Hand-over note: visit to the central workshops of a city tram and bus operator

They repair body panels, brackets and floor plates and now buy the blanks in. They want an open fibre laser cutting machine with one fixed table for flat sheet, bought by public tender. With similar workshops we plan 150 a year.

**Work.** Sheets of 3000 x 1500 mm, mostly mild steel up to 10 mm, and up to 800 kg on the table. Positioning at 60 m/min, acceleration of at least 0.7 g, and repeatability within 0.05 mm. Two shifts, 5 to 35 °C, with grinding dust in the air.

**Site.** The machine must come in through a gate 2.8 m wide and 2.4 m high, on a 4 t crane. The bay is 6.5 x 4 m, cabinet doors open. One long side faces an aisle. Slag and scrap must leave there, moved by one person, without a pit. The buyer builds the laser-safe room around the machine.

**What it connects to.** 380 V three-phase with 13 kW available, chiller not included. Their extraction fan draws 3100 m³/h through a 300 mm hose. Chiller and gas bottles stand apart. Monitors are their own stock, VESA 100.

**Tender rules.** Wearing parts must be obtainable from several suppliers. There must be an emergency stop at both ends of the machine.

**Price.** The last tender went at about 60,000 dollars, so we should build it for 40,000.

**Our side.** We are a steel fabricator that also builds machines. Our mill is too short for the guideways of a machine this size, and our long grinder takes off 0.5 mm at most. The press brake is shorter than the machine will be wide.

---

**What the sheet and the bay demand**

The head must cover 3000 x 1500 mm. At 60 m/min (1 m/s) and 0.7 g (6.9 m/s²), moving mass sets the drives. The table must carry 8000 N, but that load stands still if the sheet does.

**Move the head, not the sheet**

A moving table would sweep twice its own length. With a 3440 mm table that is 6.9 m, too long for the bay, and the drive would have to accelerate 800 kg of steel. So the sheet lies still, and a beam on two rails 1900 mm apart carries the head over it.

The bed is a weldment of S235 tube. Its top beams are 200 x 200 x 10, with posts every 1090 mm. The loaded side of the gantry weighs about 190 kg. It bends a 1090 mm span by PL³/48EI = 1870 x 1090³ / (48 x 210,000 x 4.4e7) = 0.005 mm. Tube needs only sawing, drilling and welding, which suits the trade and the price.

**Straight guideways without a long mill**

Welded tube may bow 3 mm either way. Contract milling of a 4.46 m bed would cost freight and machine time on each of 150 beds. Instead, 15 mm steel pads are set level on jack screws and bedded in 5 mm of epoxy grout. They are then ground in place, within the grinder's 0.5 mm. Welded shoulders, ground in the same set-up, give rails and racks a straight edge. The bed goes out for stress relief first, as we have no furnace.

The gantry beam gets ground pads too, pressed by a jig into 2.5 mm of grout.

**Racks for the long axes, a screw for the short one**

A ball screw for the bed axis would be about 3.4 m long. With a 28 mm core it whirls near 300 rpm, yet with a 20 mm lead it would have to turn at 3000. Helical racks of module 2 have no such limit. A 30-tooth pinion moves 200 mm a turn, so with a 5:1 reducer the motor runs at 1500 rpm, below its rated 2000.

- **Along the bed:** about 395 kg with the rotors, so 395 x 6.9 = 2.7 kN. Two 7.2 N m motors give 2.1 kN rated and 6.4 kN peak. One motor on one side would leave about 2.15 kN m of twist (328 kg x 6.9 x 0.95 m) to guide blocks only 470 mm apart, so each side is driven.
- **Along the beam:** about 90 kg with the rotor, so 620 N. One 4.8 N m motor gives 716 N rated.
- **Up and down:** about 10 kg, plus a screw and rotor that act like 25 more, needs 10 x 9.8 + 35 x 6.9 = 340 N. A 1.27 N m motor on a 10 mm lead screw gives 718 N. The screw can run back, so the motor has a brake.

Each reducer sits on a slotted plate, and a draw screw sets its backlash. The switches trip 50 mm before the buffers along the bed and 35 mm along the beam. Braking at peak force plus 10 ms of delay takes about 41 and 31 mm.

**One extrusion for the beam**

A steel box would need ledges for the bellows, bolting ears and thick lands welded on, then another trip to the furnace. An aluminium 6063 extrusion 2150 mm long brings them all from the die, and 150 machines use 320 m a year. Its 8 mm outer walls alone hold the carriage's sag to about 0.03 mm.

The price is heat. Over 1900 mm and 15 K, aluminium outgrows the steel bed by 0.3 mm, which the gantry feet must take up.

The carriage and Z plates are short enough for our mill. They are 6061, and pins line up the carriage plates, Z base and Z motor mount.

**Slag down, smoke sideways**

Forty-four toothed slats, 3 mm thick, stand loose in combs, so burnt ones lift out. Slag drops past 60° hopper plates into three carts, which roll out to the aisle. A conveyor would add a drive and its upkeep. One long drawer would have to leave by an end, where cabinet and supplies stand. The carts are 980 mm wide between foot plates 1000 mm apart, whose tapered noses lead them in.

3100 m³/h over the whole 4.5 m² sheet is only 0.19 m/s. So the duct under the table has three zones, each with a sliding gate, and the zone under the head is opened. That triples the draught. The gates' air cylinders stand in the rear bay, outside the dirty air, and work through long rods.

**Cabinet and console**

The cabinet closes the front end. Its shell is two halves, welded in the middle, because the brake is too short for one. A cooler on its end keeps dust out of the drives. Console and cooler are each held by four screws. The console has to come off for the gate, and the cooler can.

13 kW settles the laser. A 1.5 kW source takes 220 V x 23 A, or 5 kW, which leaves 8 for the rest, whose motors are rated at 4.4 in all. A 3 kW source would need some 10 kW for itself.

**Cables, hoses and fibre**

Motor and signal cables run inside the right low beam to the first drag chain. Fibre, water, gas and oil stay out of it and run under screwed covers on the side. Three chains follow, with radii of 225, 165 and 195 mm. The fibre is laid nowhere tighter than 150 mm, so it must be ordered for that radius.

**Making the rest**

At 150 a year no press tools pay. Sheet and plate are laser-cut and folded, bars and tubes are sawn. Guides, racks, motors, head and chains are bought.

**Building and servicing**

1. Weld, relieve, grout, grind and paint the bed.
2. Fit the dampers, then rails and racks, then the table.
3. Hang the cabinet, and fit the gantry feet with their drives.
4. Lower the beam on to the feet, one of its two dowels into a hole and the other into a slot, so that it finds its own length.
5. Build up carriage and Z slide, lay the chains, close the covers.

A pump oils the guide blocks and racks of the two long axes. The Z guides are greased by hand. Two hatches open the rear bay, and one panel on the hood gives access to the head's upper window once the head is raised. The lower one is reached from below the hood.

**Check against the brief**

- **Sheet size:** met, with 3010 x 1510 mm between the switches.
- **800 kg:** met by calculation. The worst place is the 20 mm left under the comb slots, at about 130 MPa under an evenly spread load, against a yield of 235.
- **10 mm steel:** to be tested.
- **60 m/min and 0.7 g:** met by calculation along the bed and along the beam. The Z slide reaches 30 m/min.
- **0.05 mm repeatability:** to be tested. The encoders sit on the motors, so rack errors and play go unseen. The 0.1 mm of play drawn at the teeth would alone miss it on reversal; mesh and reducer together must be held below 0.05 mm.
- **Two shifts, dust and temperature:** bellows, oiling and cooler are provided; to be tested. Guide life, and the cabinet's heat against the cooler's 300 W, have yet to be worked out.
- **Gate:** met, 2.5 m wide and under 2.0 m high with console, cooler and carts off, against 2.8 and 2.4.
- **4 t crane:** met, at an estimated 3.0 to 3.4 t.
- **Bay:** met, about 5.8 x 3.5 m with doors open and cart handles down, against 6.5 x 4.
- **Slag by one person, no pit:** carts provided; the pull when full is to be tested.
- **Supply:** met on power, with 5 kW for the source and under 8 for the rest. The source draws its 23 A from one phase, which also feeds the drives through a 16 A breaker, so the connection must allow 40 A. Spread evenly, 13 kW is only 13,000 / (1.73 x 380) = 20 A a phase, so on current the need is missed until the buyer confirms more. Question to the buyer: can the connection give 40 A? If not, we need a three-phase source, which may cost more.
- **Fan and hose:** met, with a 300 mm spigot and about 20 m/s in the duct.
- **Chiller and gas bottles apart:** met, with four water, two gas and one air fitting on the rear panel.
- **VESA 100:** met. A 24 V supply alone would leave out monitors that run on mains, so the cabinet also has a 220 V socket behind a residual-current breaker. Their cord must be 3 m long, since the way to the socket takes about 2.4 m, and is drawn through the console's arm before its plug goes on.
- **Several suppliers:** met for guides, racks, bearings and castors, missed for nozzles, ceramic rings and windows. These depend on the head chosen, so it must be one for which several makers sell all three. Slide and hood must then be fitted to it.
- **Stops at both ends:** met, on the cabinet's front and the rear panel.
- **Cost:** not costed; parts and hours must be priced against the 40,000 dollars. Grouted pads, tube bed, extruded beam and the single table serve it.

Weak spots still open:

- The feet bend with the beam's growth, and its steel rails make it bow. The bow and the side load on the guide blocks must be worked out for 5 and 35 °C.
- The open table and the gap over the carts draw in room air; if smoke escapes in the tests, the gap needs a flap.
- Breaking the edges of the large panels by hand takes time on every machine.
- The cart handles have no cross brace; the pull test decides on one.
- The head can't be jogged from the console, as the axes stand still while anyone is in the room. Programs started from outside must find the sheet's edge and park the head for a change of nozzle.

**A room door that stops the beam**

With stop buttons alone, someone could walk in through the laser room's door on a live beam. So a second safety relay has a two-channel input for a door switch, with its socket above the cooler. An open door shuts off beam and gas and halts the axes until a reset from outside the shut room. The contactors stay in, so a sheet change doesn't cut the mains to source and drives.

The console stands inside the room, so a start button hangs outside beside the reset. Both buttons, the door switch and their cable must go in the box; the model has only the socket. The manual must have the buttons mounted where nobody inside can reach them, and have the operator see that the room is empty before the reset.

The head in the model below isn't yet picked for its wearing parts. That holds up the release, as do the buyer's answer on the 40 A and the open sums above.

design.py (build123d, millimetres) builds the pieces and their assembly, and ends with product, the parts list, where each made piece names the folder of its shop programs. Its other words: bodies: what moves as one, the first standing still; joins: how the copies of a body hold; joints: a tree, each at 0 in the pose drawn; stops: copies that meet at the end of a range; loops: pins that close a linkage; couples: gears, screws, belts and cables; cables: drawn only; order: each copy with the way it comes from, and how far; show: about six seconds of the product at work; slings: cloth or cord fast to two bodies; bends: pressed aside as the other moves; carries: the load of its use; yearly: how many are made in a year; spec: the ratings, loads, sizes and flows of such a product; drives: what moves each axis; tools: tool points with their payload; tolerances: datums, sizes and fits that matter, by piece. Part 1 of 7:

FILE: design.py
"""Open single-table fiber laser sheet cutter, work area 3000 x 1500.

+x runs along the bed toward the cabinet (the machine's Y axis), +y along the beam (its X axis), z is up.
Gantry pieces are measured from the beam's centre line, carriage pieces from the carriage's middle on that line.
"""
import math
from functools import cache

from build123d import *


SIDES = (1, -1)
HANDS = tuple(zip(("Right", "Left"), SIDES))
FRONT, BACK, RIGHT, LEFT, UP, DOWN = (1, 0, 0), (-1, 0, 0), (0, 1, 0), (0, -1, 0), (0, 0, 1), (0, 0, -1)
PITCH = {3: 0.5, 4: 0.7, 5: 0.8, 6: 1, 8: 1.25, 10: 1.5, 12: 1.75, 24: 3}  # ISO 261
CLEAR = {3: 3.4, 4: 4.5, 5: 5.5, 6: 6.6, 8: 9, 10: 11, 12: 13.5}  # ISO 273, medium
COUNTERBORE = {4: 8, 5: 10, 6: 11, 8: 15}
CORNER_GAP, BEND_RELIEF = 0.2, 2  # between the flanges at a box corner; at a blunt corner the bends stop short
SHEET, PLATE = 2, 3  # covers and skins; ducts and trays. The inside bend radius is one thickness.
LEAD_IN, EDGE_BREAK, WASHER, GRINDING = 0.5, 0.3, 1.6, 0.25
PRESS_NUTS, PRESS_NUT_COLLAR = {4: (7, 3.2, 5.5), 5: (8, 4, 6.5)}, 1.4  # thread: across flats, height, hole; they give sheet a full thread
BUSH_WALL, BUSH_FLANGE, BUSH_LENGTH, EARTH_STUD = 1.5, 4, 6, (7.5, 0.8, 12)


def row(count, pitch, middle=0):
    return [middle + (k - (count - 1) / 2) * pitch for k in range(count)]


def seat(x, y, z, way=UP):
    """The place of a screw or hole: on the face of the work, with z looking out of it."""
    return Plane(origin=(x, y, z), z_dir=way).location


def grid(xs, ys, zs, way=UP):
    return [seat(x, y, z, way) for x in xs for y in ys for z in zs]


def on(units, places):
    return [unit * place for unit in units for place in places]


def lifted(places, height):
    return [place * Pos(0, 0, height) for place in places]


def both(size, middle=0):
    return middle - size, middle + size


GANTRY_X, CARRIAGE_Y = -520, 30
Y_RANGE, X_HALF_TRAVEL, Z_RANGE, FOCUS_TRAVEL = (-3045, 65), 790, (-20, 100), 12
X_RANGE = (-X_HALF_TRAVEL - CARRIAGE_Y, X_HALF_TRAVEL - CARRIAGE_Y)
GANTRY, CARRIAGE = Pos(GANTRY_X, 0, 0), Pos(GANTRY_X, CARRIAGE_Y, 0)

# Bed: a weldment of tube in four bays, sent out for stress relief at 600 C before its guide pads are set
BED_LENGTH, BED_HALF, BED_TOP, BED_BOTTOM = 4460, 1100, 670, 200
TUBE_WIDE, TUBE_NARROW, TUBE_WALL, INNER_TIE_WALL = 200, 100, 10, 8
SIDE_Y, INNER_Y = BED_HALF - TUBE_WIDE / 2, BED_HALF - TUBE_WIDE
TOP_BEAM_Z, LOW_Z, TIE_TOP = BED_TOP - TUBE_WIDE / 2, BED_BOTTOM + TUBE_NARROW / 2, BED_BOTTOM + TUBE_NARROW
CROSS_TOP = 650
CROSS_Z, CROSS_BOTTOM = CROSS_TOP - TUBE_WIDE / 2, CROSS_TOP - TUBE_WIDE
BAY = 1090
BAY_CLEAR = BAY - TUBE_NARROW
STATIONS = row(5, -BAY, -BED_LENGTH / 2)
BAYS = row(4, -BAY, -BED_LENGTH / 2)
ZONES = BAYS[:3]
LEG, LEG_WALL, LEG_HEIGHT, FOOT_PLATE, FOOT_NOSE = (70, 150), 8, 110, (90, 170, 20), (40, 35)
FOOT_PLATE_Z = BED_BOTTOM - LEG_HEIGHT - FOOT_PLATE[2]
RIDGE_LEG, RIDGE_WALL, RIDGE_LENGTH = 50, 5, 1500
LUG_WIDTH, LUG_HEIGHT, LUG_THICK, LUG_EYE, LUG_Y, LUG_Z = 90, 150, 20, 40, 620, 560
HOPPER_SLOPE, HOPPER_LENGTH, HOPPER_THICK, HOPPER_TOP = 60, 300, 3, 490
DUCT_WIDTH, DUCT_PORT, DUCT_PORT_Z, DUCT_PORTS, ROOF_LIP = 300, (74, 80), 65, row(4, 160), 30  # 3100 m3/h at 20 m/s
DUCT_HEIGHT = CROSS_BOTTOM - TIE_TOP
GATE_LENGTH, GATE_HEIGHT, GATE_PLAY, GATE_STROKE, RAM_REACH, RAM_Z = 720, 118, 1, 80, 80, 28
GATE_TAB, GATE_WASHER, GATE_NUT = 140, (8.4, 23, 4), 6.8
PULL_RODS = {f"{size} pull rod": 680 + BAY * bays for size, bays in (("Long", 2), ("Middle", 1), ("Short", 0))}
ROD_D, ROD_HOLE, ROD_SLOT, ROD_YS = 14, 15, 25, row(3, 50)
TAIL_KNEE, TAIL_Y, TAIL_TONGUE = -3465, -380, 20  # in the rear bay the duct steps aside, so that the cylinders stand in clean air
GATE_SHIFTS = (GATE_STROKE, 0, 0)  # the zone under the head is open
EXHAUST_D, EXHAUST_LENGTH, LEVELLING_STUD = 300, 100, 130
FIBER_R, SOURCE_Y = 150, 400  # the fiber bends nowhere tighter
FIBER_LANES = SOURCE_Y, SOURCE_Y + 2 * FIBER_R, 1145, 1265  # out of the source, back past it, under the hose cover, and into the Y chain
WAY_D, WAY_OUT_X, WAYS_IN = 50, row(2, -60, -1830), ((-3410, 1010), (-3455, 955))  # cable ways of the right low beam
SKIN_Y, SKIN_TOP, SKIN_SEAM, SKIN_PITCH = BED_HALF + SHEET, 700, 2950, 530  # seam where the laser's table ends
SKIN_COLUMNS = row(9, -SKIN_PITCH, -BED_LENGTH / 2)
SHELF_LAP, SHELF_THICK, REAR_PANEL_DIP, REAR_DECK_LENGTH, REAR_STOP_Y = 25, 3, 660, 1170, -1040
BEARER, BEARER_WALL, BEARER_YS, BEARER_SCREW_X = 40, 4, (-880, -500, -120, 880), -3450
HATCH_X, HATCH_WIDTH, HATCH_GAP, HATCH_FLANGE, GRIP = -3950, 400, 1, 40, (120, 40, 10)  # the grip's span, height and bar
HATCH_Y, HATCH_LENGTH = sum(BEARER_YS[2:]) / 2, BEARER_YS[3] - BEARER_YS[2]

# Fiber and hoses are laid in from the side, under two covers on the right skin
HOSE_Z, HOSE_WINDOW, HOSE_WINDOW_X, HOSE_TURN_X = 390, (160, 60), -3575, -1950
HOSE_COVER, HOSE_FLANGE = (1240, 60, 80), 25
FEED_X, FEED_Z, FEED_FLANGE = (-2440, -1670), (218, 550), 35
HOSE_COVER_X = FEED_X[0] - HOSE_COVER[0] / 2

# Profile rails and their blocks (HGH series): rail width and height, screw, its pitch; block width, length, height, screw, its spacing
GUIDES = {30: (28, 26, 8, 80, 60, 98, 45, 8, 40), 25: (23, 22, 6, 60, 48, 84, 40, 6, 35), 15: (15, 15, 4, 60, 34, 62, 28, 4, 26)}
RAIL_SEAT = {30: 14, 25: 13, 15: 9.7}  # from the rail's foot to the floor of its counterbores
RAIL_HOLE = {30: 9, 25: 7, 15: 4.5}  # as the HGR rails are sold
JIG_ZONE = 0.4  # true position of the holes under the X rails
Y_RAIL_Y, Y_RAIL_LENGTH, Y_BLOCKS, X_RAIL_LENGTH = 950, 3760, (100, -370), 1800
Y_RAIL_X, FOOT_LENGTH = GANTRY_X + (sum(Y_BLOCKS) + sum(Y_RANGE)) / 2, 600
BUFFER_D, BUFFER_LENGTH, STOP_BLOCK, STOP_HEIGHTS, STOP_SCREWS_X = 30, 40, (70, 28), {"Y": 60, "X": 45}, (34, 58)
Y_STRIKER, X_STRIKER, X_STOP_X = (8, 64, 30), (30, 30, 35), 20
BUFFER_STUD, FLAG, X_FLAG, SWITCH_THREAD, SWITCH_LENGTH = 16, (80, 35, 20), (15, 60, 15), 62, 72
SWITCH_GAP, Y_TRIP, X_TRIP = 2, 50, 35  # the switches trip this far before the buffers; from 1 m/s Y brakes in 30 and X in 20
BLOCK_THREAD = {30: 10, 25: 8, 15: 5}
OIL_PORTS, OIL_TUBE, OIL_SEAL, OIL_SEAL_ROOM = {30: 42, 25: 36}, 4, (6, 1.5), 1.2  # the top port of an HGH end cap, with its O-ring
OIL_FITTING, DRIP_AT, DRIP_HOLE = (10, 14, 6), (62, -32), 9  # across flats, height and thread; the place over the rack's teeth

# Rack drives: helical, module 2, 200 mm a turn, behind a 5:1 reducer
MODULE, PINION_TEETH, PINION_FEED, REDUCTION = 2, 30, 200, 5
TOOTH_PITCH, PINION_R = PINION_FEED / PINION_TEETH, PINION_FEED / math.tau
HELIX = math.acos(math.pi * MODULE / TOOTH_PITCH)
PRESSURE_ANGLE, BACKLASH = math.atan(math.tan(math.radians(20)) / math.cos(HELIX)), 0.05
RACK_SIZE, RACK_BACK, RACK_SEAT, RACK_SCREW_PITCH, RACK_DROP = 24, 9, 17, 125, 45
RACK_TO_PINION = RACK_SIZE - RACK_BACK - MODULE + PINION_R
Y_RACK_Y, Y_RACK_LENGTH, X_RACK_X, X_RACK_LENGTH = 1013, 3260, 86, 1700
Y_MOTOR_X = -290
Y_RACK_X = GANTRY_X + Y_MOTOR_X + sum(Y_RANGE) / 2
MOTOR_PLATE, MOTOR_PLATE_CORNER, MOTOR_PLATE_SCREWS, MESH_SLOT, PINION_HOLE = (180, 130, 15), 10, (76, 45), 8, 90
MESH_BLOCK, MESH_GAP = (44, 15, 15), 5
REDUCER_PILOT, REDUCER_CIRCLE, REDUCER_TOP, PINION_BORE, PINION_WASHER = 80, 100, 135, 25, (36, 6)
MOTOR_FLANGE, MOTOR_PILOT, MOTOR_CIRCLE, MOTOR_SHAFT, MOTOR_STUB, MOTOR_EAR = 130, 110, 145, 22, 55, 12
Y_MOTOR_LENGTH, X_MOTOR_LENGTH, PLUG_REACH, PLUG_DROPS = 168, 148, 95, (60, 17)

# Seats of rails and racks. Steel pads are set straight and bedded in epoxy grout, which takes up the bow and twist of bed (3 either way) and beam (1.5).
# Seats and shoulders are then ground in place, in one set-up for the bed and one for the beam. Both are too long to be milled
BED_GROUT, BEAM_GROUT, SEAT_STOCK, SHOULDER = 5, 2.5, 0.5, (8, 3)
PADS = {  # length, width and thickness; from the line of screws, its back edge, its shoulder and the end of its seat
    "Rail pad": (3970, 100, 15, -25, -GUIDES[30][0] / 2, 25),
    "Rack pad": (Y_RACK_LENGTH + 20, 25, 15, -16.5, -RACK_BACK, 8.5),
    "X rail pad": (X_RAIL_LENGTH, 32, 8, -19, -GUIDES[25][0] / 2, 13),
    "X rack pad": (X_RACK_LENGTH + 20, 25, 18, -16.5, -RACK_BACK, 8.5),
}
SHOULDERS = {"Y rail shoulder": ("Rail pad", Y_RAIL_LENGTH), "Y rack shoulder": ("Rack pad", Y_RACK_LENGTH),
             "X rail shoulder": ("X rail pad", X_RAIL_LENGTH), "X rack shoulder": ("X rack pad", X_RACK_LENGTH)}
GROUTS = {"Pad grout": ("Rail pad", BED_GROUT), "X rail grout": ("X rail pad", BEAM_GROUT), "X rack grout": ("X rack pad", BEAM_GROUT)}
PAD_RISE = {name: sizes[2] - SEAT_STOCK for name, sizes in PADS.items()}
PAD_STATIONS, PAD_SCREW_Y, PAD_JACK_SPAN, PAD_JACK = row(10, 400), 13, 42, 16
Y_RAIL_Z, X_SEAT_RISE = BED_TOP + BED_GROUT + PAD_RISE["Rail pad"], BEAM_GROUT + PAD_RISE["X rail pad"]
Y_RACK_Z, X_RACK_RISE = Y_RAIL_Z + SEAT_STOCK + PAD_RISE["Rack pad"], BEAM_GROUT + PAD_RISE["X rack pad"]
PAD_EDGE_Y, FLAG_Z = Y_RAIL_Y + PADS["Rail pad"][3] + PADS["Rail pad"][1], BED_TOP + BED_GROUT  # the Y flags are welded to the rail pads' edges and levelled with them

# Table
TABLE_X, TABLE_LENGTH, TABLE_HALF, TABLE_TOP, TABLE_TUBE, TABLE_WALL, TABLE_TIE, TIE_WALL = -1810, 3440, 840, 770, (60, 110), 5, 40, 4
TABLE_BOTTOM, TABLE_INNER = TABLE_TOP - TABLE_TUBE[1], TABLE_HALF - TABLE_TUBE[0]
TABLE_SEATS, TABLE_SEAT, TABLE_LUG, TABLE_BOLT_Y = row(3, 1200, TABLE_X), (100, 120, 20), (80, 50, 10), 868
SLAT_TIP, SLAT_HEIGHT, SLAT_PITCH, SLAT_COUNT, SLAT_TOOTH, SLAT_TEETH, SLAT_LAND = 800, 80, 75, 44, (30, 25), 51, 2
SLAT_LENGTH = 2 * TABLE_INNER - 2
COMB_HEIGHT, COMB_THICK, COMB_SLOT, COMB_ROWS, TABLE_TIES = 60, 6, 3.6, row(3, 700), row(5, 555, TABLE_X)
COMB_LENGTH, COMB_Z = TABLE_LENGTH / 2 - TABLE_TUBE[0], TABLE_BOTTOM + TABLE_TIE
SIDE_BALLS, END_BALLS, BALL_SCREW_SPAN, BALL_HEIGHT = row(9, 380), row(5, 370), 54, 31  # the balls stand 1 above the slats
WORK_SHEET, WORK_SHEET_X, NOZZLE_GAP = (1000, 1250, 1), -690, 1

# Cabinet
CABINET_DEPTH, CABINET_TOP, CABINET_BOTTOM, DECK_THICK, DECK_TONGUE = 310, 795, 190, 5, (88, 880)
CABINET_END = 6  # the ends carry console and cooler
CABINET_HALF = BED_HALF - CABINET_END
CLEAT, CLEAT_SPAN, MIDDLE_CLEAT, GUSSET_TOE, GUSSET_HEEL, CABINET_WASHER = (10, 80, 170), 100, (-110, 565), 40, 25, (10.5, 30, 2.5)
DOOR_SEAM, DOOR_WIDTH, DOOR_Z, DOOR_DEPTH, DOOR_GAP, DOOR_LIP = -120, 892, (224, 761), 25, 3, 18
DOOR_MIDDLE, DOOR_HEIGHT = sum(DOOR_Z) / 2, DOOR_Z[1] - DOOR_Z[0]
PIVOT_INSET, PIVOT_BOSS, PIVOT_D, PIVOT_THREAD, DOOR_SEAL = (13, 16), (22, 30), 8, 25, (8, 2)
PIVOT_X, DOOR_REACH = CABINET_DEPTH - PIVOT_INSET[0], DOOR_GAP / 2 + DOOR_WIDTH
PIVOT_Y = [DOOR_SEAM + s * (DOOR_REACH - PIVOT_INSET[1]) for s in SIDES]
PIVOT_BOSS_LENGTH = DOOR_Z[0] - CABINET_BOTTOM - SHEET - WASHER
DOOR_SWING, LIP_DEPTH = 97, DOOR_DEPTH + 1
STAY_ARM, STAY_ANCHOR, DOOR_STAY_WIDTH, STAY_POST_D, STAY_POST_Z, STAY_PIN = 150, (-47, 330), 16, 12, 744, (6, 4, 8)  # from the pivot; the pin's shoulder and thread
MULLION = (20, 80)
MULLION_X = CABINET_DEPTH - LIP_DEPTH - SHEET - MULLION[0] / 2
LOCK_Y, LOCK_Z, LOCK_BARREL, LOCK_TAIL, LOCK_SQUARE, CAM_REACH, CAM_THICK = -52, 535, 22, 85, 7, 45, 4
CAM_DEPTH = CABINET_DEPTH - MULLION_X + MULLION[0] / 2
CONTROL_Y, LAMP_Z, STOP_BUTTON_Z, BUTTON_ZS, MAIN_SWITCH_Z, PANEL_HOLE = 970, 672, 617, (540, 495), 352, 22.5
COOLER, COOLER_X, COOLER_Z, COOLER_GASKET = (290, 185, 480), 155, 428, 6
ROOM_SOCKET_X, ROOM_SOCKET_Z = 47, 720  # above the cooler, for the switch and buttons at the laser room's door
PANEL_THREAD, PANEL_TAIL, MAIN_SWITCH, KNOB_PLATE = 14, 45, (64, 86, 70), (100, 110, 6)
KNOB_SHAFT, KNOB_PEG, KNOB_PEG_R, KNOB_TURN = (12, 20), 4, 20, 90
MUSHROOM_HEAD = [(15, 0), (15, 8), (11, 8), (11, 20), (20, 22), (20, 29), (14, 34), (0, 35)]
BUTTON_HEAD, LAMP_HEAD = [(15, 0), (15, 9), (14, 11), (11.5, 11), (11.5, 13), (0, 13)], [(15, 0), (15, 6), (13, 6), (12, 14), (8, 17), (0, 18)]
INLET_BORE, MAINS_CORD, GLAND_THREAD = 8, 15, 25
SOCKET_HEAD = [(14, 0), (14, 4), (10, 4), (10, 14), (0, 14)]
INLET_HEAD, GLAND_HEAD = [(14, 0), (14, 6), (9, 6), (9, 24), (0, 24)], [(16, 0), (16, 6), (13, 6), (13, 10), (16, 10), (16, 22), (11, 28), (0, 28)]
COOLER_FACE, GRILLE_AT, GRILLE = COOLER_GASKET + COOLER[1], (-12, 60), (170, 160)
COOLER_LATCH, COOLER_DISPLAY = ((-10, 172), (22, 26, 8)), ((55, -122), (84, 42, 4))
COOLER_PLATE, COOLER_PLATE_AT = (118, 84), (108, 95)  # on its front flank
COOLER_PORT, COOLER_PORTS = (190, 130), row(2, 220)
BACKPLATE, BACKPLATE_YS, BACKPLATE_Z, BACKPLATE_THICK, SPACER = (820, 510), (345, -585), 490, 5, 15
BACKPLATE_FACE = SHEET + SPACER + BACKPLATE_THICK
UPPER_ROW, RAIL_ROW, TRUNKING_ROWS, TRUNKING_LENGTH, HAT_RAIL_LENGTH = 150, -100, (10, -205), 720, 700
BOARD, BOARD_THICK, BOARD_HOLES, BOARD_STANDOFF = (250, 140), 1.6, (row(3, 115), both(50)), 7
BOARD_PLUGS, BOARD_PLUG_Y, BOARD_PLUG_HEIGHT = row(7, 32), 62, 14
HARNESS_WINDOW, STANDOFF_D, TRUNKING, TRUNKING_PITCH, EARTH_AT = (150, 66), 4.2, (40, 50), 30, (380, -100)
RAIL_DEVICES = {"Drive breaker": ((54, 84, 72), 3), "Source breaker": ((36, 84, 72), 2), "Small breaker": ((36, 84, 72), 2), "Monitor breaker": ((36, 84, 72), 2), "Monitor socket": ((45, 84, 65), 3),
                "Contactor": ((56, 86, 95), 5), "Safety relay": ((45, 100, 115), 5), "Power supply": ((60, 124, 115), 4), "Terminal strip": ((300, 56, 48), 24)}  # size and poles

# Console
POST_X, POST_Y, POST_TUBE, POST_WALL, ARM_Z, CONSOLE_TURN = 240, 1480, 60, 3, 275, 45
ARM_FLANGE, POST_CAP_D, POST_CAP_THICK, SWIVEL_R, SWIVEL_ARC, CONSOLE_HOLE = (120, 140, 10), 130, 10, 52, 30, 30
TRAY_TOP, TRAY_X, TRAY_Y, TRAY_RIM = 1045, (-100, 370), (-170, 110), 25
NECK_WIDTH, NECK_THICK, NECK_RISE, NECK_Y, NECK_FOOT, NECK_BACK, SCREEN_TILT = 150, 6, 85, -75, 180, 340, 20
SCREEN, SCREEN_GLASS, SCREEN_UP, SCREEN_SOCKET, VESA = (300, 495, 35), (268, 455, 2), 265, 120, 100
ARM_LENGTH = POST_Y - BED_HALF - ARM_FLANGE[2]
POST_TOP = TRAY_TOP - PLATE - POST_CAP_THICK

# Slag carts
CART_WIDTH, CART_LENGTH, CART_FLOOR, CART_RIM, CART_LIP, CART_FRONTS = 980, 2100, 70, 170, 30, (-1235, -1195, -1195)
CART_HOME, CART_STOP, CASTOR_WHEEL = max(CART_FRONTS), (80, 20, 70), (50, 36)
CASTORS_X, CASTORS_Y = both(420), (80, CART_LENGTH - 80)
HANDLE_D, HANDLE_WALL, HANDLE_WIDTH, HANDLE_LEGS, HANDLE_KNEE, HANDLE_BEND, HANDLE_END = 20, 2, 295, (280, 165), 53, 50, 15
HANDLE_PIVOT, HANDLE_LUG, HANDLE_HOLE, CASTOR_STUD = (-28, 120), (42, 36, 6), 8.3, 20
HANDLE_PLUG, SPRING_WASHER = 30, (8.4, 18, 2)  # DIN 6796
HANDLE_SWING = (-24, 75)  # from the floor to the cart's lip
HANDLE_RISES = (HANDLE_SWING[0], 37, 37)

# Gantry
FOOT_Z = Y_RAIL_Z + GUIDES[30][6]
COVER_HALF, COVER_BOTTOM, COVER_NOTCH = 1150, 703, 755
FOOT_BASE_X, FOOT_BASE_Y, FOOT_BASE_THICK = both(FOOT_LENGTH / 2, sum(Y_BLOCKS) / 2), (905, COVER_HALF - SHEET), 15 - GRINDING
FOOT_TOP_HALF, FOOT_TOP_Y, FOOT_TOP_THICK = 140, (905, 1095), 20 - GRINDING
FOOT_WALL_X, FOOT_WALL_YS, FOOT_WALL_THICK, FOOT_EYES, FOOT_EYE_D = (-185, 135), (915, 1080), 8, row(3, 100, -10), 60
FOOT_DECK = FOOT_Z + FOOT_BASE_THICK
Y_SWITCH = (-160, 1050)
BEAM_HALF, BEAM_WIDTH, BEAM_HEIGHT, BEAM_Z = 1075, 210, 200, 1030
BEAM_WALL, BEAM_WEB, BEAM_CORE, BEAM_LAND, BEAM_EAR, BEAM_PORTS, BEAM_LIP = 8, 5, 80, 15, (30, 15), (92, 87), (4, 7)
BEAM_TOP, BEAM_BOTTOM = BEAM_Z + BEAM_HEIGHT / 2, BEAM_Z - BEAM_HEIGHT / 2
FOOT_SEAT = BEAM_BOTTOM - BEAM_GROUT
FOOT_WALL_HEIGHT = FOOT_SEAT - FOOT_TOP_THICK - FOOT_DECK
BEAM_BOLT_X, BEAM_BOLT_YS, BEAM_BOLT_HOLE, BEAM_WASHER = 118, (998, 1054), 13, (10.5, 20, 2)
DOWEL_Y, DOWEL_D, DOWEL_LENGTH, DOWEL_SLOT = 1026, 8, 30, 8
TOP_RAIL_X, FRONT_RAIL_Z, X_BLOCKS, X_SWITCH = -75, 1000, both(52), (-41, 70)
END_PLATE_LIP = 50
RED_X, RED_TOP, RED_CHAMFER, RED_APRON_Y, RED_APRON_TOP, RED_RETURN = (-141, 175), 1220, (50, 37), 900, 938, 160
WHITE_X, WHITE_TOP, WHITE_INNER, WHITE_SKIRT = (-440, -142), 1085, 880, 200
GUARD_LIP, STAY, STAY_THICK, STAY_Z = 42, (90, 40, 60), 4, 1000
RISER_X, RISER_DEPTH, RISER_Z, RISER_NOTCH = (-390, -150), 190, (660, 1190), (80, 120, 1002)  # the notch's depth, height and middle
RISER_GAP, TOW_ARM, DRIVER_HOLE = 3, (8, 130), 18

# Bellows and drag chains
Y_BELLOWS_Y, Y_BELLOWS_Z, Y_BELLOWS, Y_FOLD, Y_FOLDS = 990, BED_TOP + PLATE, (210, 107), 22, 100
BELLOWS_GUIDE, BELLOWS_GUIDE_YS = (BED_LENGTH - 10, 30, 20), (921, 1066)
X_BELLOWS_X, X_BELLOWS_Z, X_BELLOWS_CHAMFER, X_BELLOWS_SKIRT, X_FOLD, X_FOLDS = (-140, 155), (BEAM_BOTTOM + BEAM_EAR[1], 1215), (40, 52), BEAM_TOP, 18, 64
FRAME_THICK, FRAME_LUG, FRAME_CLEAR, CLOTH = 3, 15, 3, 1
Y_FRAME_CLEAR = 5  # the Y end frames pass over the guides' upright flanges, which follow the bed's bow
BIG_CHAIN, SMALL_CHAIN = (130, 60, 85), (100, 50, 66)  # width, height, pitch
CHAIN_WALL, CHAIN_LAP, FLANGE_END, FOOT_END = 1.5, 15, 30, 60
Y_CHAIN_Y, Y_CHAIN_Z, Y_CHAIN_R, Y_CHAIN_FIXED, Y_CHAIN_BEND = 1245, 260, 225, -2260, -2535
X_CHAIN_X, X_CHAIN_Z, X_CHAIN_R, X_CHAIN_FIXED, X_CHAIN_BEND = -225, WHITE_TOP + BIG_CHAIN[1] / 2, 165, -350, -760  # it rolls from its tray on to the motor cover
Z_CHAIN_R, Z_CHAIN_BEND, Z_CHAIN_MOVING = 195, 1710, 1500
Y_TRAY_LENGTH, Y_TRAY_REACH, X_TRAY_Y, X_TRAY_BACK, TRAY_WALL = 2 * SKIN_PITCH, 1320, both(WHITE_INNER - 2), -297, 45
Y_TRAY_Z, X_TRAY_Z = Y_CHAIN_Z - BIG_CHAIN[1] / 2, X_CHAIN_Z - BIG_CHAIN[1] / 2
X_TRAY_LENGTH = (X_TRAY_Y[1] - X_TRAY_Y[0]) / 2

# Carriage and Z module
CARRIAGE_HALF, CARRIAGE_THICK, CARRIAGE_BACK, CARRIAGE_BOTTOM = 98, 15, -110, 965
CARRIAGE_Z, CARRIAGE_X = BEAM_TOP + X_SEAT_RISE + GUIDES[25][6], BEAM_WIDTH / 2 + GUIDES[25][6]
CARRIAGE_TOP, Z_BASE_X = CARRIAGE_Z + CARRIAGE_THICK, CARRIAGE_X + CARRIAGE_THICK
Z_HALF, Z_BASE_Z, Z_FLOOR, Z_RIB, Z_CHANNEL = 65, (1015, 1390), 12, 29, 70
Z_SHOULDER, Z_BASE_SCREW_ZS, PIN_D, PIN_LENGTH = 2, (1045, 1160), 6, 24
DIAMOND_D, DIAMOND_LAND, DIAMOND_WIDTH, REGISTER_PLAY = 5.98, 1, 4, 0.12
Z_RAIL_Y, Z_RAIL_Z, Z_RAIL_LENGTH, Z_BLOCKS = 45, 1190, 340, (1085, 1215)
SCREW_HEIGHT, SCREW_D, SCREW_LEAD, JOURNAL_D, SCREW_TIP_D, SCREW_TOP = 25, 16, 10, 12, 10, 1367
SCREW_X, SLIDE_X = Z_BASE_X + Z_FLOOR + SCREW_HEIGHT, Z_BASE_X + Z_RIB + GUIDES[15][6]
SLIDE_THICK, SLIDE_Z, CHAIN_PLATE = 15, (950, 1280), (100, 6)
HEAD_X = SLIDE_X + SLIDE_THICK
BEARING, BEARING_BLOCK, BEARING_SCREW_Y, UPPER_BLOCK_Z, Z_PAD = (12, 28, 8), (43, 54, 24), 20, 1306, (18, 28, 15)  # 6001 and 7001
BEARING_RINGS, BEARING_SEAT, BEARING_RELIEF, BEARING_PINCH, SCREW_THREAD = (17.1, 17.7), 27.98, 22, 0.3, 12  # the seat is 28 N7
BLOCK_HEIGHT = BEARING_BLOCK[2] - BEARING_PINCH
Z_STEPS = (2 * Z_RAIL_Y + GUIDES[15][0], Z_RIB), (Z_CHANNEL, Z_FLOOR + Z_SHOULDER), (BEARING_BLOCK[1] + REGISTER_PLAY, Z_FLOOR)  # width and floor
NUT_D, NUT_LENGTH, NUT_FLANGE, NUT_CIRCLE, NUT_HOUSING = 28, 57, (48, 40, 10), 38, (40, 52, 40)  # SFU1610
NUT_TOP = UPPER_BLOCK_Z - Z_PAD[2] - Z_RANGE[1]
LOWER_BLOCK_Z = NUT_TOP - NUT_LENGTH + Z_RANGE[0] - Z_PAD[2]
HOUSING_TOP_Z, BEARING_TOP = NUT_TOP - NUT_FLANGE[2], UPPER_BLOCK_Z + BEARING_BLOCK[2]
COUPLING_Z, COUPLING, Z_MOUNT = 1351, (32, 38), (70, 2 * CARRIAGE_HALF, 12)
Z_MOTOR_FLANGE, Z_MOTOR_PILOT, Z_MOTOR_CIRCLE, Z_MOTOR_SHAFT, Z_MOTOR_STUB, Z_MOTOR_LENGTH, Z_MOTOR_EAR = 60, 50, 70, 14, 30, 140, 7
Z_MOTOR_Z, Z_FLAG_Z, Z_PLUG_DROPS, Z_PLUG_REACH = Z_BASE_Z[1] + Z_MOUNT[2], 1240, (44, 18), 45
HEAD_AXIS, HEAD_WIDTH, HEAD_SCREW_Y, HEAD_SCREW_ZS, HEAD_LUG, LENS_Z = 45, 77, 45, (169, 250), 8, 140
DRAWER_ZS, COLLIMATOR_Z, LENS_D, APERTURE, LENS_CELL, HEAD_TOP, FIBER_PLUG_TOP = (100, 275), 230, 30, 27, (44, 20), 298, 440
DRAWER, LENS_THICK, LENS_SEAT, WINDOW_THICK, AMPLIFIER_TOP = (48, 14), 5, 6, 4, 128
FOCAL_LENGTH, COLLIMATION, SILICA_INDEX = 150, 100, 1.45  # with the lens at mid travel the focus lies on the sheet
HEAD_PORTS, HEAD_SOCKET = ((-12, -50), (14, -50), (0, 50)), (-26, 27)  # water in, water out, gas; the control plug
PLUG_PORTS = 22, (350, 366)  # reach and heights of the two water nipples on the fiber's plug
NOZZLE_X, NOZZLE_Z = HEAD_X + HEAD_AXIS, SLAT_TIP + WORK_SHEET[2] + NOZZLE_GAP
Z_CHAIN_FRONT = HEAD_X + CHAIN_PLATE[1] + SMALL_CHAIN[1] / 2
Z_CHAIN_BACK = Z_CHAIN_FRONT - 2 * Z_CHAIN_R

# Housing of the carriage
HOUSING_HALF, HOUSING_BACK, HOUSING_TOP, HOUSING_SEAM, HOUSING_FLANGE = CARRIAGE_HALF + SHEET, -400, 1565, 264, 22
HOOD_SHOULDER, HOOD_NOSE, HOOD_NOSE_HALF, HOOD_CHIN, HOOD_HEEL = 405, 436, 77, 1070, 333
HOOD_TOP, CAP_TOP, CAP_LENGTH = HOUSING_TOP - 3 * SHEET, 1680, 140
PANEL_HALF, PANEL_BOTTOM, PANEL_WINDOW = 74, 1090, (100, 380)
STRAP_WIDTH, STRAP_THICK, STRAP_Z, STRAP_SCREW_ZS = 44, 4, (975, 1668), (1000, 1270, 1535, 1585, 1650)
JUNCTION_X, JUNCTION_Z, JUNCTION, JUNCTION_SCREW_SPAN = -237, 1525, (64, 40, 24), 44
SEAM_GAP, CHEEK_SEAM, CHEEK_SCREW_ZS = 0.25, HOUSING_SEAM - CAP_LENGTH, row(3, 150, 1385)
BRACE_SCREW_XS = row(2, 40, Z_BASE_X + Z_MOUNT[0] / 2)  # the Z motor mount braces both cheeks
LID_FRONT = CHEEK_SEAM - 1

# Units of the machine
CABINET_FACE = Plane((CABINET_DEPTH, 0, 0), RIGHT, FRONT).location
BACKPLATES = [Plane((BACKPLATE_FACE, y, BACKPLATE_Z), RIGHT, FRONT).location for y in BACKPLATE_YS]
LOCK, DOORWAY = CABINET_FACE * Pos(LOCK_Y, LOCK_Z), CABINET_FACE * Pos(DOOR_SEAM, DOOR_MIDDLE, -SHEET)
COOLER_AT = Plane((COOLER_X, -BED_HALF, COOLER_Z), FRONT, LEFT).location
CONSOLE = Pos(POST_X, POST_Y, TRAY_TOP) * Rot(0, 0, CONSOLE_TURN)
SCREEN_AT = Pos(0, NECK_Y, NECK_RISE) * Rot(90 - SCREEN_TILT, 0, 0) * Pos(0, SCREEN_UP)
CARTS = [Pos(x, y, 0) for x, y in zip(ZONES, CART_FRONTS)]
DUCTS = [Pos(x, 0, TIE_TOP) for x in ZONES]
GATES = [duct * Pos(shift, 0, PLATE) for duct, shift in zip(DUCTS, GATE_SHIFTS)]
GATE_EYES = [gate * Pos(-GATE_LENGTH / 2, y, RAM_Z - PLATE) for gate, y in zip(GATES, ROD_YS)]
ROD_ENDS = [eye * Pos(-GATE_WASHER[2] - length, 0) for eye, length in zip(GATE_EYES, PULL_RODS.values())]
RAM_X = ROD_ENDS[0].position.X - GATE_SHIFTS[0] - GATE_NUT - RAM_REACH
TAIL_PATH = [(STATIONS[3] - TUBE_NARROW / 2, 0), (TAIL_KNEE, 0), (TAIL_KNEE + TAIL_Y, TAIL_Y), (-BED_LENGTH, TAIL_Y)]
CLEATS = [Pos(SHEET, s * (CABINET_HALF - CLEAT[1] / 2), (TIE_TOP + BED_TOP - TUBE_WIDE) / 2) for s in SIDES] + [Pos(SHEET, *MIDDLE_CLEAT)]
STAY_SHUT = Vector(STAY_ANCHOR) - Vector(0, STAY_ARM)
STAY_OPEN = Vector(STAY_ANCHOR) - Vector(0, STAY_ARM).rotate(Axis.Z, -DOOR_SWING)
DRIVES = [GANTRY * Pos(Y_MOTOR_X, s * (Y_RACK_Y + RACK_TO_PINION), FOOT_DECK) * Rot(0, 0, 90 - 90 * s) for s in SIDES]
DRIVES += [CARRIAGE * Pos(X_RACK_X - RACK_TO_PINION, 0, CARRIAGE_TOP) * Rot(0, 0, 90)]
RACKS = [Pos(Y_RACK_X, s * Y_RACK_Y, Y_RACK_Z) * Rot(0, 0, 90 - 90 * s) for s in SIDES]
RACKS += [GANTRY * Pos(X_RACK_X, 0, BEAM_TOP + X_RACK_RISE) * Rot(0, 0, 90)]
MESHES = [(rack.inverse() * drive).position for drive, rack in zip(DRIVES, RACKS)]
PINIONS = [drive * Rot(0, 0, ((mesh.Z - RACK_DROP) * math.tan(HELIX) - mesh.X) * 360 / PINION_FEED) for drive, mesh in zip(DRIVES, MESHES)]
MOTORS = [drive * Pos(0, 0, REDUCER_TOP) * Rot(0, 0, turn) for drive, turn in zip(DRIVES, (0, 180, 90))]
Y_RAILS = [Pos(Y_RAIL_X, s * Y_RAIL_Y, Y_RAIL_Z) for s in SIDES]
X_RAILS = [GANTRY * Plane(*at).location for at in (((TOP_RAIL_X, 0, BEAM_TOP + X_SEAT_RISE), RIGHT, UP), ((BEAM_WIDTH / 2, 0, FRONT_RAIL_Z), RIGHT, FRONT))]
Z_RAILS = [CARRIAGE * Plane((Z_BASE_X + Z_RIB, s * Z_RAIL_Y, Z_RAIL_Z), UP, FRONT).location for s in SIDES]
STOP_LINES = [(rail, (Y_RANGE[1] - Y_RANGE[0] + FOOT_LENGTH) / 2 + Y_STRIKER[0]) for rail in Y_RAILS]
STOP_LINES += [(GANTRY * Pos(X_STOP_X, 0, BEAM_TOP) * Rot(0, 0, 90), X_HALF_TRAVEL + CARRIAGE_HALF)]
STOPS = [middle * Rot(0, 0, turn) * Pos(reach + BUFFER_LENGTH, 0) for middle, reach in STOP_LINES for turn in (0, 180)]
SPINDLE = CARRIAGE * Pos(SCREW_X, 0, 0)
HEAD = CARRIAGE * Pos(NOZZLE_X, 0, NOZZLE_Z)
SHELF_TOP, SUPPLY_ROW_Y = TIE_TOP + SHELF_THICK, 760
SERVICE_Z, SERVICE_YS, ALARM_Y = (TIE_TOP + CROSS_BOTTOM) / 2, (300, 460, 620, 670, 720, 770, 820), 220  # water, gas and air inlets; the chiller's socket

# Units with two ears: length, width, height, and the place of each
EAR, EAR_THICK = 14, 2
SERVO_DRIVE, MAINS_FILTER, HEIGHT_CONTROLLER, COMPUTER = (150, 80, 180), (150, 60, 70), (130, 110, 50), (150, 260, 90)
SOURCE, REGULATOR, GAS_VALVES, PRESSURE_VALVE, AIR_VALVES, OIL_PUMP = (700, 480, 140), (70, 60, 170), (110, 50, 90), (60, 60, 110), (90, 70, 60), (120, 110, 230)
SOURCE_PORTS, SOURCE_PORT_Z, SOURCE_PORT_LENGTH, VALVE_BODY = row(5, 60), 100, 20, 40  # two for water, fiber, control, mains
FOCUS_DRIVER, FLOW_SWITCH, FOOT_DISTRIBUTOR, CARRIAGE_DISTRIBUTOR = (100, 60, 35), (60, 30, 70), (50, 18, 24), (78, 18, 24)
RAM, RAM_BORE, RAM_ROD, RAM_PISTON, RAM_STUD = (115, 40, 45), 25, 12, 15, 20
EARED = {
    "Servo drive": (SERVO_DRIVE, on(BACKPLATES[1:], [Pos(x, UPPER_ROW) * Rot(0, 0, 90) for x in row(4, 110, -150)])),
    "Mains filter": (MAINS_FILTER, [BACKPLATES[1] * Pos(200, UPPER_ROW) * Rot(0, 0, 90)]),
    "Height controller": (HEIGHT_CONTROLLER, [BACKPLATES[0] * Pos(-40, UPPER_ROW) * Rot(0, 0, 90)]),
    "Computer": (COMPUTER, [BACKPLATES[0] * Pos(210, UPPER_ROW) * Rot(0, 0, 90)]),
    "Focus driver": (FOCUS_DRIVER, [BACKPLATES[1] * Pos(112, UPPER_ROW) * Rot(0, 0, 90)]),
    "Laser source": (SOURCE, [Pos(BAYS[3], SOURCE_Y, SHELF_TOP)]),
    "Filter regulator": (REGULATOR, [Pos(-4270, SUPPLY_ROW_Y + 60, SHELF_TOP)]),
    "Gas valves": (GAS_VALVES, [Pos(-4130, SUPPLY_ROW_Y - 15, SHELF_TOP)]),
    "Pressure valve": (PRESSURE_VALVE, [Pos(-3940, SUPPLY_ROW_Y - 15, SHELF_TOP)]),
    "Air valves": (AIR_VALVES, [Pos(-4085, 0, SHELF_TOP)]),
    "Oil pump": (OIL_PUMP, [Pos(-4255, 0, SHELF_TOP)]),
    "Flow switch": (FLOW_SWITCH, [Pos(-4280, SUPPLY_ROW_Y - 80, SHELF_TOP)]),
    "Damper cylinder": (RAM, [Pos(RAM_X, y, SHELF_TOP) for y in ROD_YS]),
    "Foot distributor": (FOOT_DISTRIBUTOR, [GANTRY * Pos(-228, s * 945, FOOT_DECK) for s in SIDES]),
    "Carriage distributor": (CARRIAGE_DISTRIBUTOR, [CARRIAGE * Pos(X_SWITCH[0], 0, CARRIAGE_TOP) * Rot(0, 0, 90)]),
}
SOCKETS = {"Servo drive": 5, "Mains filter": 2, "Height controller": 3, "Computer": 4, "Focus driver": 3, "Foot distributor": 3, "Carriage distributor": 5}
SUPPLY_UNITS = ("Laser source", "Filter regulator", "Gas valves", "Pressure valve", "Air valves", "Oil pump", "Flow switch")
CABINET_UNITS = ("Servo drive", "Mains filter", "Height controller", "Computer", "Focus driver")
HAT_RAILS = on(BACKPLATES, [Pos(0, RAIL_ROW)])
BOARD_AT = BACKPLATES[0] * Pos(-260, UPPER_ROW, BOARD_STANDOFF)

AT = {
    **{name: places for name, (size, places) in EARED.items()},
    "Top beam": [Pos(-BED_LENGTH / 2, SIDE_Y, TOP_BEAM_Z)],
    "Left top beam": [Pos(-BED_LENGTH / 2, -SIDE_Y, TOP_BEAM_Z)],
    "Right low beam": [Pos(-BED_LENGTH / 2, SIDE_Y, LOW_Z)],
    "Left low beam": [Pos(-BED_LENGTH / 2, -SIDE_Y, LOW_Z)],
    **{name: [Pos(x, s * SIDE_Y, (TIE_TOP + BED_TOP - TUBE_WIDE) / 2) * Rot(90 - 90 * s, 0, 0) for x in xs for s in SIDES] for name, xs in (("Front post", STATIONS[:1]), ("Post", STATIONS[1:]))},
    "Leg": [Pos(x, s * SIDE_Y, BED_BOTTOM - LEG_HEIGHT / 2) for x in STATIONS for s in SIDES],
    "Foot plate": [Pos(x, s * SIDE_Y, FOOT_PLATE_Z) for x in STATIONS for s in SIDES],
    "Levelling foot": [Pos(x, s * SIDE_Y, 0) for x in STATIONS for s in SIDES],
    "Foot nut": [seat(x, s * SIDE_Y, FOOT_PLATE_Z, DOWN) for x in STATIONS for s in SIDES],
    "Front member": [Pos(STATIONS[0], 0, CROSS_Z)],
    "Cross member": [Pos(x, 0, CROSS_Z) for x in STATIONS[1:4]],
    "Rear member": [Pos(STATIONS[4], 0, CROSS_Z)],
    "Front tie": [Pos(STATIONS[0], 0, LOW_Z)],
    "Tie": [Pos(x, 0, LOW_Z) for x in STATIONS[1:4]],
    "Rear tie": [Pos(STATIONS[4], 0, LOW_Z)],
    "Ridge": [Pos(x, 0, CROSS_TOP + (RIDGE_LEG + RIDGE_WALL) / math.sqrt(2)) * Rot(0, 135, 0) for x in STATIONS[1:3]],
    "Lifting lug": [Pos(x + way * (TUBE_NARROW + LUG_THICK) / 2, s * LUG_Y, LUG_Z) for x, way in ((STATIONS[1], 1), (STATIONS[3], 1)) for s in SIDES],
    "Hopper end": [Pos(x, 0, HOPPER_TOP) * Rot(0, 0, turn) * Pos(s * (INNER_Y + DUCT_WIDTH / 2) / 2, BAY_CLEAR / 2) * Rot(HOPPER_SLOPE, 0, 0)
                   for x in ZONES for turn in (-90, 90) for s in SIDES],
    "Hopper side": [Pos(x, 0, HOPPER_TOP) * Rot(0, 0, turn) * Pos(0, INNER_Y) * Rot(HOPPER_SLOPE, 0, 0) for x in ZONES for turn in (0, 180)],
    "Duct": DUCTS,
    **dict.fromkeys(("Duct tail", "Right tail wall", "Left tail wall", "Shelf"), [Pos(0, 0, TIE_TOP)]),
    "Bulkhead": [Pos(STATIONS[3], s * (INNER_Y + DUCT_WIDTH / 2) / 2, TIE_TOP) for s in SIDES],
    "Duct cap": [Pos(-TUBE_NARROW, 0, TIE_TOP)],
    "Duct roof": [duct * Pos(0, 0, DUCT_HEIGHT) for duct in DUCTS],
    "Damper gate": GATES,
    **{name: [end] for name, end in zip(PULL_RODS, ROD_ENDS)},
    "Gate washer": on(GATE_EYES, [seat(0, 0, 0, BACK), seat(SHEET, 0, 0, FRONT)]),
    "Damper piston": on(ROD_ENDS, [Pos(-GATE_NUT, 0)]),
    "Gate nut": on(ROD_ENDS, [seat(0, 0, 0, BACK)]),
    "Rail pad": [rail * Rot(0, 0, 90 - 90 * s) for rail, s in zip(Y_RAILS, SIDES)],
    "Rack pad": RACKS[:2],
    "X rail pad": X_RAILS,
    "X rack pad": RACKS[2:],
    "Bellows guide": [Pos(-BED_LENGTH / 2, s * y, BED_TOP) * Rot(0, 0, 90 - 90 * s * way) for s in SIDES for y, way in zip(BELLOWS_GUIDE_YS, (-1, 1))],
    "Cart stop": [Pos(x, CART_HOME + CART_LENGTH + CART_STOP[1] / 2, BED_BOTTOM) for x in ZONES],
    "Limit flag": [Pos(GANTRY_X + Y_SWITCH[0] + end + way * (FLAG[0] / 2 - Y_TRIP), s * (PAD_EDGE_Y + FLAG[1] / 2), FLAG_Z) for s in SIDES for end, way in zip(Y_RANGE, (-1, 1))],
    "Table seat": [Pos(x, s * (INNER_Y - TABLE_SEAT[1] / 2), TABLE_BOTTOM - TABLE_SEAT[2]) * Rot(0, 0, 90 - 90 * s) for x in TABLE_SEATS for s in SIDES],
    "Table lug": [Pos(x, s * (TABLE_HALF + TABLE_LUG[1] / 2), TABLE_BOTTOM) * Rot(0, 0, 90 - 90 * s) for x in TABLE_SEATS for s in SIDES],
    "Table side": [Pos(TABLE_X, s * (TABLE_INNER + TABLE_TUBE[0] / 2), TABLE_TOP - TABLE_TUBE[1] / 2) for s in SIDES],
    "Table end": [Pos(x, 0, TABLE_TOP - TABLE_TUBE[1] / 2) * Rot(0, 0, 90) for x in both((TABLE_LENGTH - TABLE_TUBE[0]) / 2, TABLE_X)],
    "Table tie": [Pos(x, 0, TABLE_BOTTOM + TABLE_TIE / 2) for x in TABLE_TIES],
    "Comb": [Pos(TABLE_X, y, COMB_Z) * Rot(0, 0, turn) for turn in (180, 0) for y in COMB_ROWS],
    "Slat": [Pos(x, (-1) ** k * 0.5, SLAT_TIP - SLAT_HEIGHT) * Rot(0, 0, 180 * k) for k, x in enumerate(row(SLAT_COUNT, SLAT_PITCH, TABLE_X))],
    "Work sheet": [Pos(WORK_SHEET_X, 0, SLAT_TIP)],
    "Bearer": [Pos(BAYS[3], y, CROSS_TOP - BEARER / 2) for y in BEARER_YS],
    **dict.fromkeys(("Hatch", "Hatch grip"), [Pos(x, HATCH_Y, CROSS_TOP + PLATE) for x in row(2, HATCH_WIDTH, HATCH_X)]),
    "Rear deck": [Pos(-BED_LENGTH, 0, CROSS_TOP)],
    "Rear panel": [Pos(-BED_LENGTH, 0, 0)],
    "Exhaust spigot": [seat(-BED_LENGTH - PLATE, TAIL_Y, SERVICE_Z, BACK)],
    "Alarm socket": [seat(-BED_LENGTH - PLATE, ALARM_Y, SERVICE_Z, BACK)],
    "Room socket": [seat(ROOM_SOCKET_X, -BED_HALF, ROOM_SOCKET_Z, LEFT)],
    "Service inlet": grid([-BED_LENGTH - PLATE], SERVICE_YS, [SERVICE_Z], BACK),
    "Inlet nut": grid([-BED_LENGTH], SERVICE_YS, [SERVICE_Z], FRONT),
    "Left skin": [Pos(0, -BED_HALF, 0)],
    "Right skin": [Pos(0, SKIN_Y, 0)],
    "Right rear skin": [Pos(0, SKIN_Y, 0)],
    "Rear skin": [Pos(0, -BED_HALF, 0)],
    "Window trim": [Plane((HOSE_WINDOW_X, SKIN_Y, HOSE_Z), BACK, RIGHT).location],
    "Hose cover": [Pos(HOSE_COVER_X, SKIN_Y, HOSE_Z)],
    "Hose cover end": [Pos(HOSE_COVER_X - HOSE_COVER[0] / 2, SKIN_Y, HOSE_Z)],
    **dict.fromkeys(("Feed cover", "Feed cover back"), [Pos(FEED_X[0], SKIN_Y, 0)]),
    "Feed cover front": [Pos(FEED_X[1], SKIN_Y, 0)],
    "Y tray": [Pos(x - SKIN_PITCH / 2, SKIN_Y, Y_TRAY_Z) for x in SKIN_COLUMNS[4:8:2]],
    "Y rail": Y_RAILS,
    "Y block": on(Y_RAILS, [Pos(GANTRY_X + x - Y_RAIL_X, 0) * Rot(0, 0, turn) for x, turn in zip(Y_BLOCKS, (0, 180))]),
    "Y rack": RACKS[:2],
    "Y stop": STOPS[:4],
    "X stop": STOPS[4:],
    "Y striker": [GANTRY * Pos(x, s * Y_RAIL_Y, FOOT_DECK) * Rot(0, 0, turn) for s in SIDES for x, turn in zip(FOOT_BASE_X[::-1], (0, 180))],
    "X striker": [CARRIAGE * Pos(X_STOP_X, s * (CARRIAGE_HALF - X_STRIKER[1] / 2), CARRIAGE_Z) for s in SIDES],
    "X flag": [GANTRY * Pos(X_SWITCH[0], s * (X_HALF_TRAVEL + X_SWITCH[1] - X_TRIP + X_FLAG[1] / 2), BEAM_TOP) for s in SIDES],
    "Cleat": CLEATS,
    "Gusset": [Pos(0, MIDDLE_CLEAT[0] - CLEAT[1] / 2, 0)],
    "Door post": [seat(PIVOT_X, y - s * STAY_ARM, STAY_POST_Z, DOWN) for s, y in zip(SIDES, PIVOT_Y)],
    "Anchor post": [seat(PIVOT_X + STAY_ANCHOR[0], y - s * STAY_ANCHOR[1], STAY_POST_Z, DOWN) for s, y in zip(SIDES, PIVOT_Y)],
    "Door stay": [Plane((PIVOT_X, y - s * STAY_ARM, STAY_POST_Z - STAY_PIN[1]), (STAY_SHUT.X, -s * STAY_SHUT.Y, 0), UP).location for s, y in zip(SIDES, PIVOT_Y)],
    **{f"{axis} buffer": on(stops, [seat(0, 0, STOP_HEIGHTS[axis] - BUFFER_D / 2, BACK)]) for axis, stops in zip("YX", (STOPS[:4], STOPS[4:]))},
    "Right shell": [Pos()],
    "Left shell": [Pos()],
    "Right cabinet end": [Pos(0, BED_HALF, 0)],
    "Left cabinet end": [Pos(0, -CABINET_HALF, 0)],
    "Cabinet front": [CABINET_FACE * Pos(0, 0, -SHEET)],
    "Mullion": [Pos(MULLION_X, DOOR_SEAM, (CABINET_TOP + CABINET_BOTTOM) / 2)],
    **dict.fromkeys(("Pivot boss", "Pivot pin"), [seat(PIVOT_X, y, z, way) for y in PIVOT_Y for z, way in ((CABINET_BOTTOM + SHEET, DOWN), (CABINET_TOP - SHEET, UP))]),
    "Pivot washer": grid([PIVOT_X], PIVOT_Y, [DOOR_Z[0] - WASHER]),
    "Long seal": [DOORWAY * Rot(0, 0, turn) * Pos(0, DOOR_HEIGHT / 2) for turn in (0, 180)],

    "Short seal": [DOORWAY * Rot(0, 0, turn) * Pos(0, DOOR_REACH) for turn in (-90, 90)],
    "Right door": [Pos(CABINET_DEPTH, DOOR_SEAM + DOOR_GAP / 2, DOOR_MIDDLE)],
    "Left door": [Pos(CABINET_DEPTH, DOOR_SEAM - DOOR_REACH, DOOR_MIDDLE)],
    "Lock case": [LOCK],
    "Lock handle": [LOCK],
    "Lock cam": [LOCK * Pos(0, 0, -CAM_DEPTH - CAM_THICK)],
    "Deck": [Pos(0, 0, CABINET_TOP)],
    "Stop button": [CABINET_FACE * Pos(CONTROL_Y, STOP_BUTTON_Z), seat(-BED_LENGTH - PLATE, REAR_STOP_Y, STOP_BUTTON_Z, BACK)],
    "Push button": [CABINET_FACE * Pos(CONTROL_Y, z) for z in BUTTON_ZS],
    "Power lamp": [CABINET_FACE * Pos(CONTROL_Y, LAMP_Z)],
    "Ring nut": grid([CABINET_DEPTH - SHEET], [CONTROL_Y], (LAMP_Z, STOP_BUTTON_Z, *BUTTON_ZS), BACK)
                + [seat(-BED_LENGTH, REAR_STOP_Y, STOP_BUTTON_Z, FRONT), seat(-BED_LENGTH, ALARM_Y, SERVICE_Z, FRONT), seat(ROOM_SOCKET_X, -CABINET_HALF, ROOM_SOCKET_Z, RIGHT)],
    "Main switch": [CABINET_FACE * Pos(CONTROL_Y, MAIN_SWITCH_Z, -SHEET)],
    **{name: [CABINET_FACE * Pos(CONTROL_Y, MAIN_SWITCH_Z)] for name in ("Main switch plate", "Main switch knob")},
    "Mains gland": [seat(90, BED_HALF, MAIN_SWITCH_Z + 80, RIGHT)],
    "Gland nut": [seat(90, CABINET_HALF, MAIN_SWITCH_Z + 80, LEFT)],
    **{name: [COOLER_AT] for name in ("Cooler", "Cooler gasket", "Cooler grille", "Cooler latch", "Cooler display", "Cooler plate")},
    "Right backplate": BACKPLATES[:1],
    "Left backplate": BACKPLATES[1:],
    "Trunking": on(BACKPLATES, [Pos(0, y) for y in TRUNKING_ROWS]),
    "Hat rail": HAT_RAILS,
    "Drive breaker": [HAT_RAILS[1] * Pos(130, 0)],
    "Source breaker": [HAT_RAILS[1] * Pos(190, 0)],
    "Small breaker": on(HAT_RAILS[1:], [Pos(x, 0) for x in row(2, 40, 260)]),
    "Contactor": on(HAT_RAILS[1:], [Pos(x, 0) for x in row(2, 70, -40)]),
    "Safety relay": on(HAT_RAILS[1:], [Pos(x, 0) for x in (-200, -270)]),  # for the stop buttons, and for the room's door
    "Monitor breaker": [HAT_RAILS[0] * Pos(-120, 0)],
    "Monitor socket": [HAT_RAILS[0] * Pos(-60, 0)],
    "Power supply": on(HAT_RAILS[:1], [Pos(x, 0) for x in row(2, 80, -230)]),
    "Terminal strip": [HAT_RAILS[0] * Pos(150, 0)],
    "Interface board": [BOARD_AT],
    "Arm flange": [Plane((POST_X, BED_HALF, ARM_Z), BACK, RIGHT).location],
    "Console arm": [Pos(POST_X, POST_Y, ARM_Z)],
    "Console post": [Pos(POST_X, POST_Y, ARM_Z)],
    "Post cap": [Pos(POST_X, POST_Y, POST_TOP) * Rot(0, 0, CONSOLE_TURN)],
    "Keyboard tray": [CONSOLE],
    "Screen neck": [CONSOLE],
    "Screen": [CONSOLE * SCREEN_AT],
    "Screen glass": [CONSOLE * SCREEN_AT],
    "Mouse": [CONSOLE * Pos(255, -40, 0)],
    "Cart pan": CARTS,
    "Cart side": on(CARTS, [Pos(x, 0, 0) for x in (-CART_WIDTH / 2, CART_WIDTH / 2 - PLATE)]),
    "Castor": on(CARTS, [Pos(x, y, 0) for x in CASTORS_X for y in CASTORS_Y]),
    "Castor nut": on(CARTS, grid(CASTORS_X, CASTORS_Y, [CART_FLOOR + PLATE])),
    "Handle lug": on(CARTS, [Pos(s * (HANDLE_WIDTH + HANDLE_D + HANDLE_LUG[2]) / 2, *HANDLE_PIVOT) for s in SIDES]),
    "Handle": [cart * Pos(0, *HANDLE_PIVOT) * Rot(-rise, 0, 0) for cart, rise in zip(CARTS, HANDLE_RISES)],
    "Handle washer": on(CARTS, [seat(s * ((HANDLE_WIDTH + HANDLE_D) / 2 + HANDLE_LUG[2]), *HANDLE_PIVOT, (s, 0, 0)) for s in SIDES]),
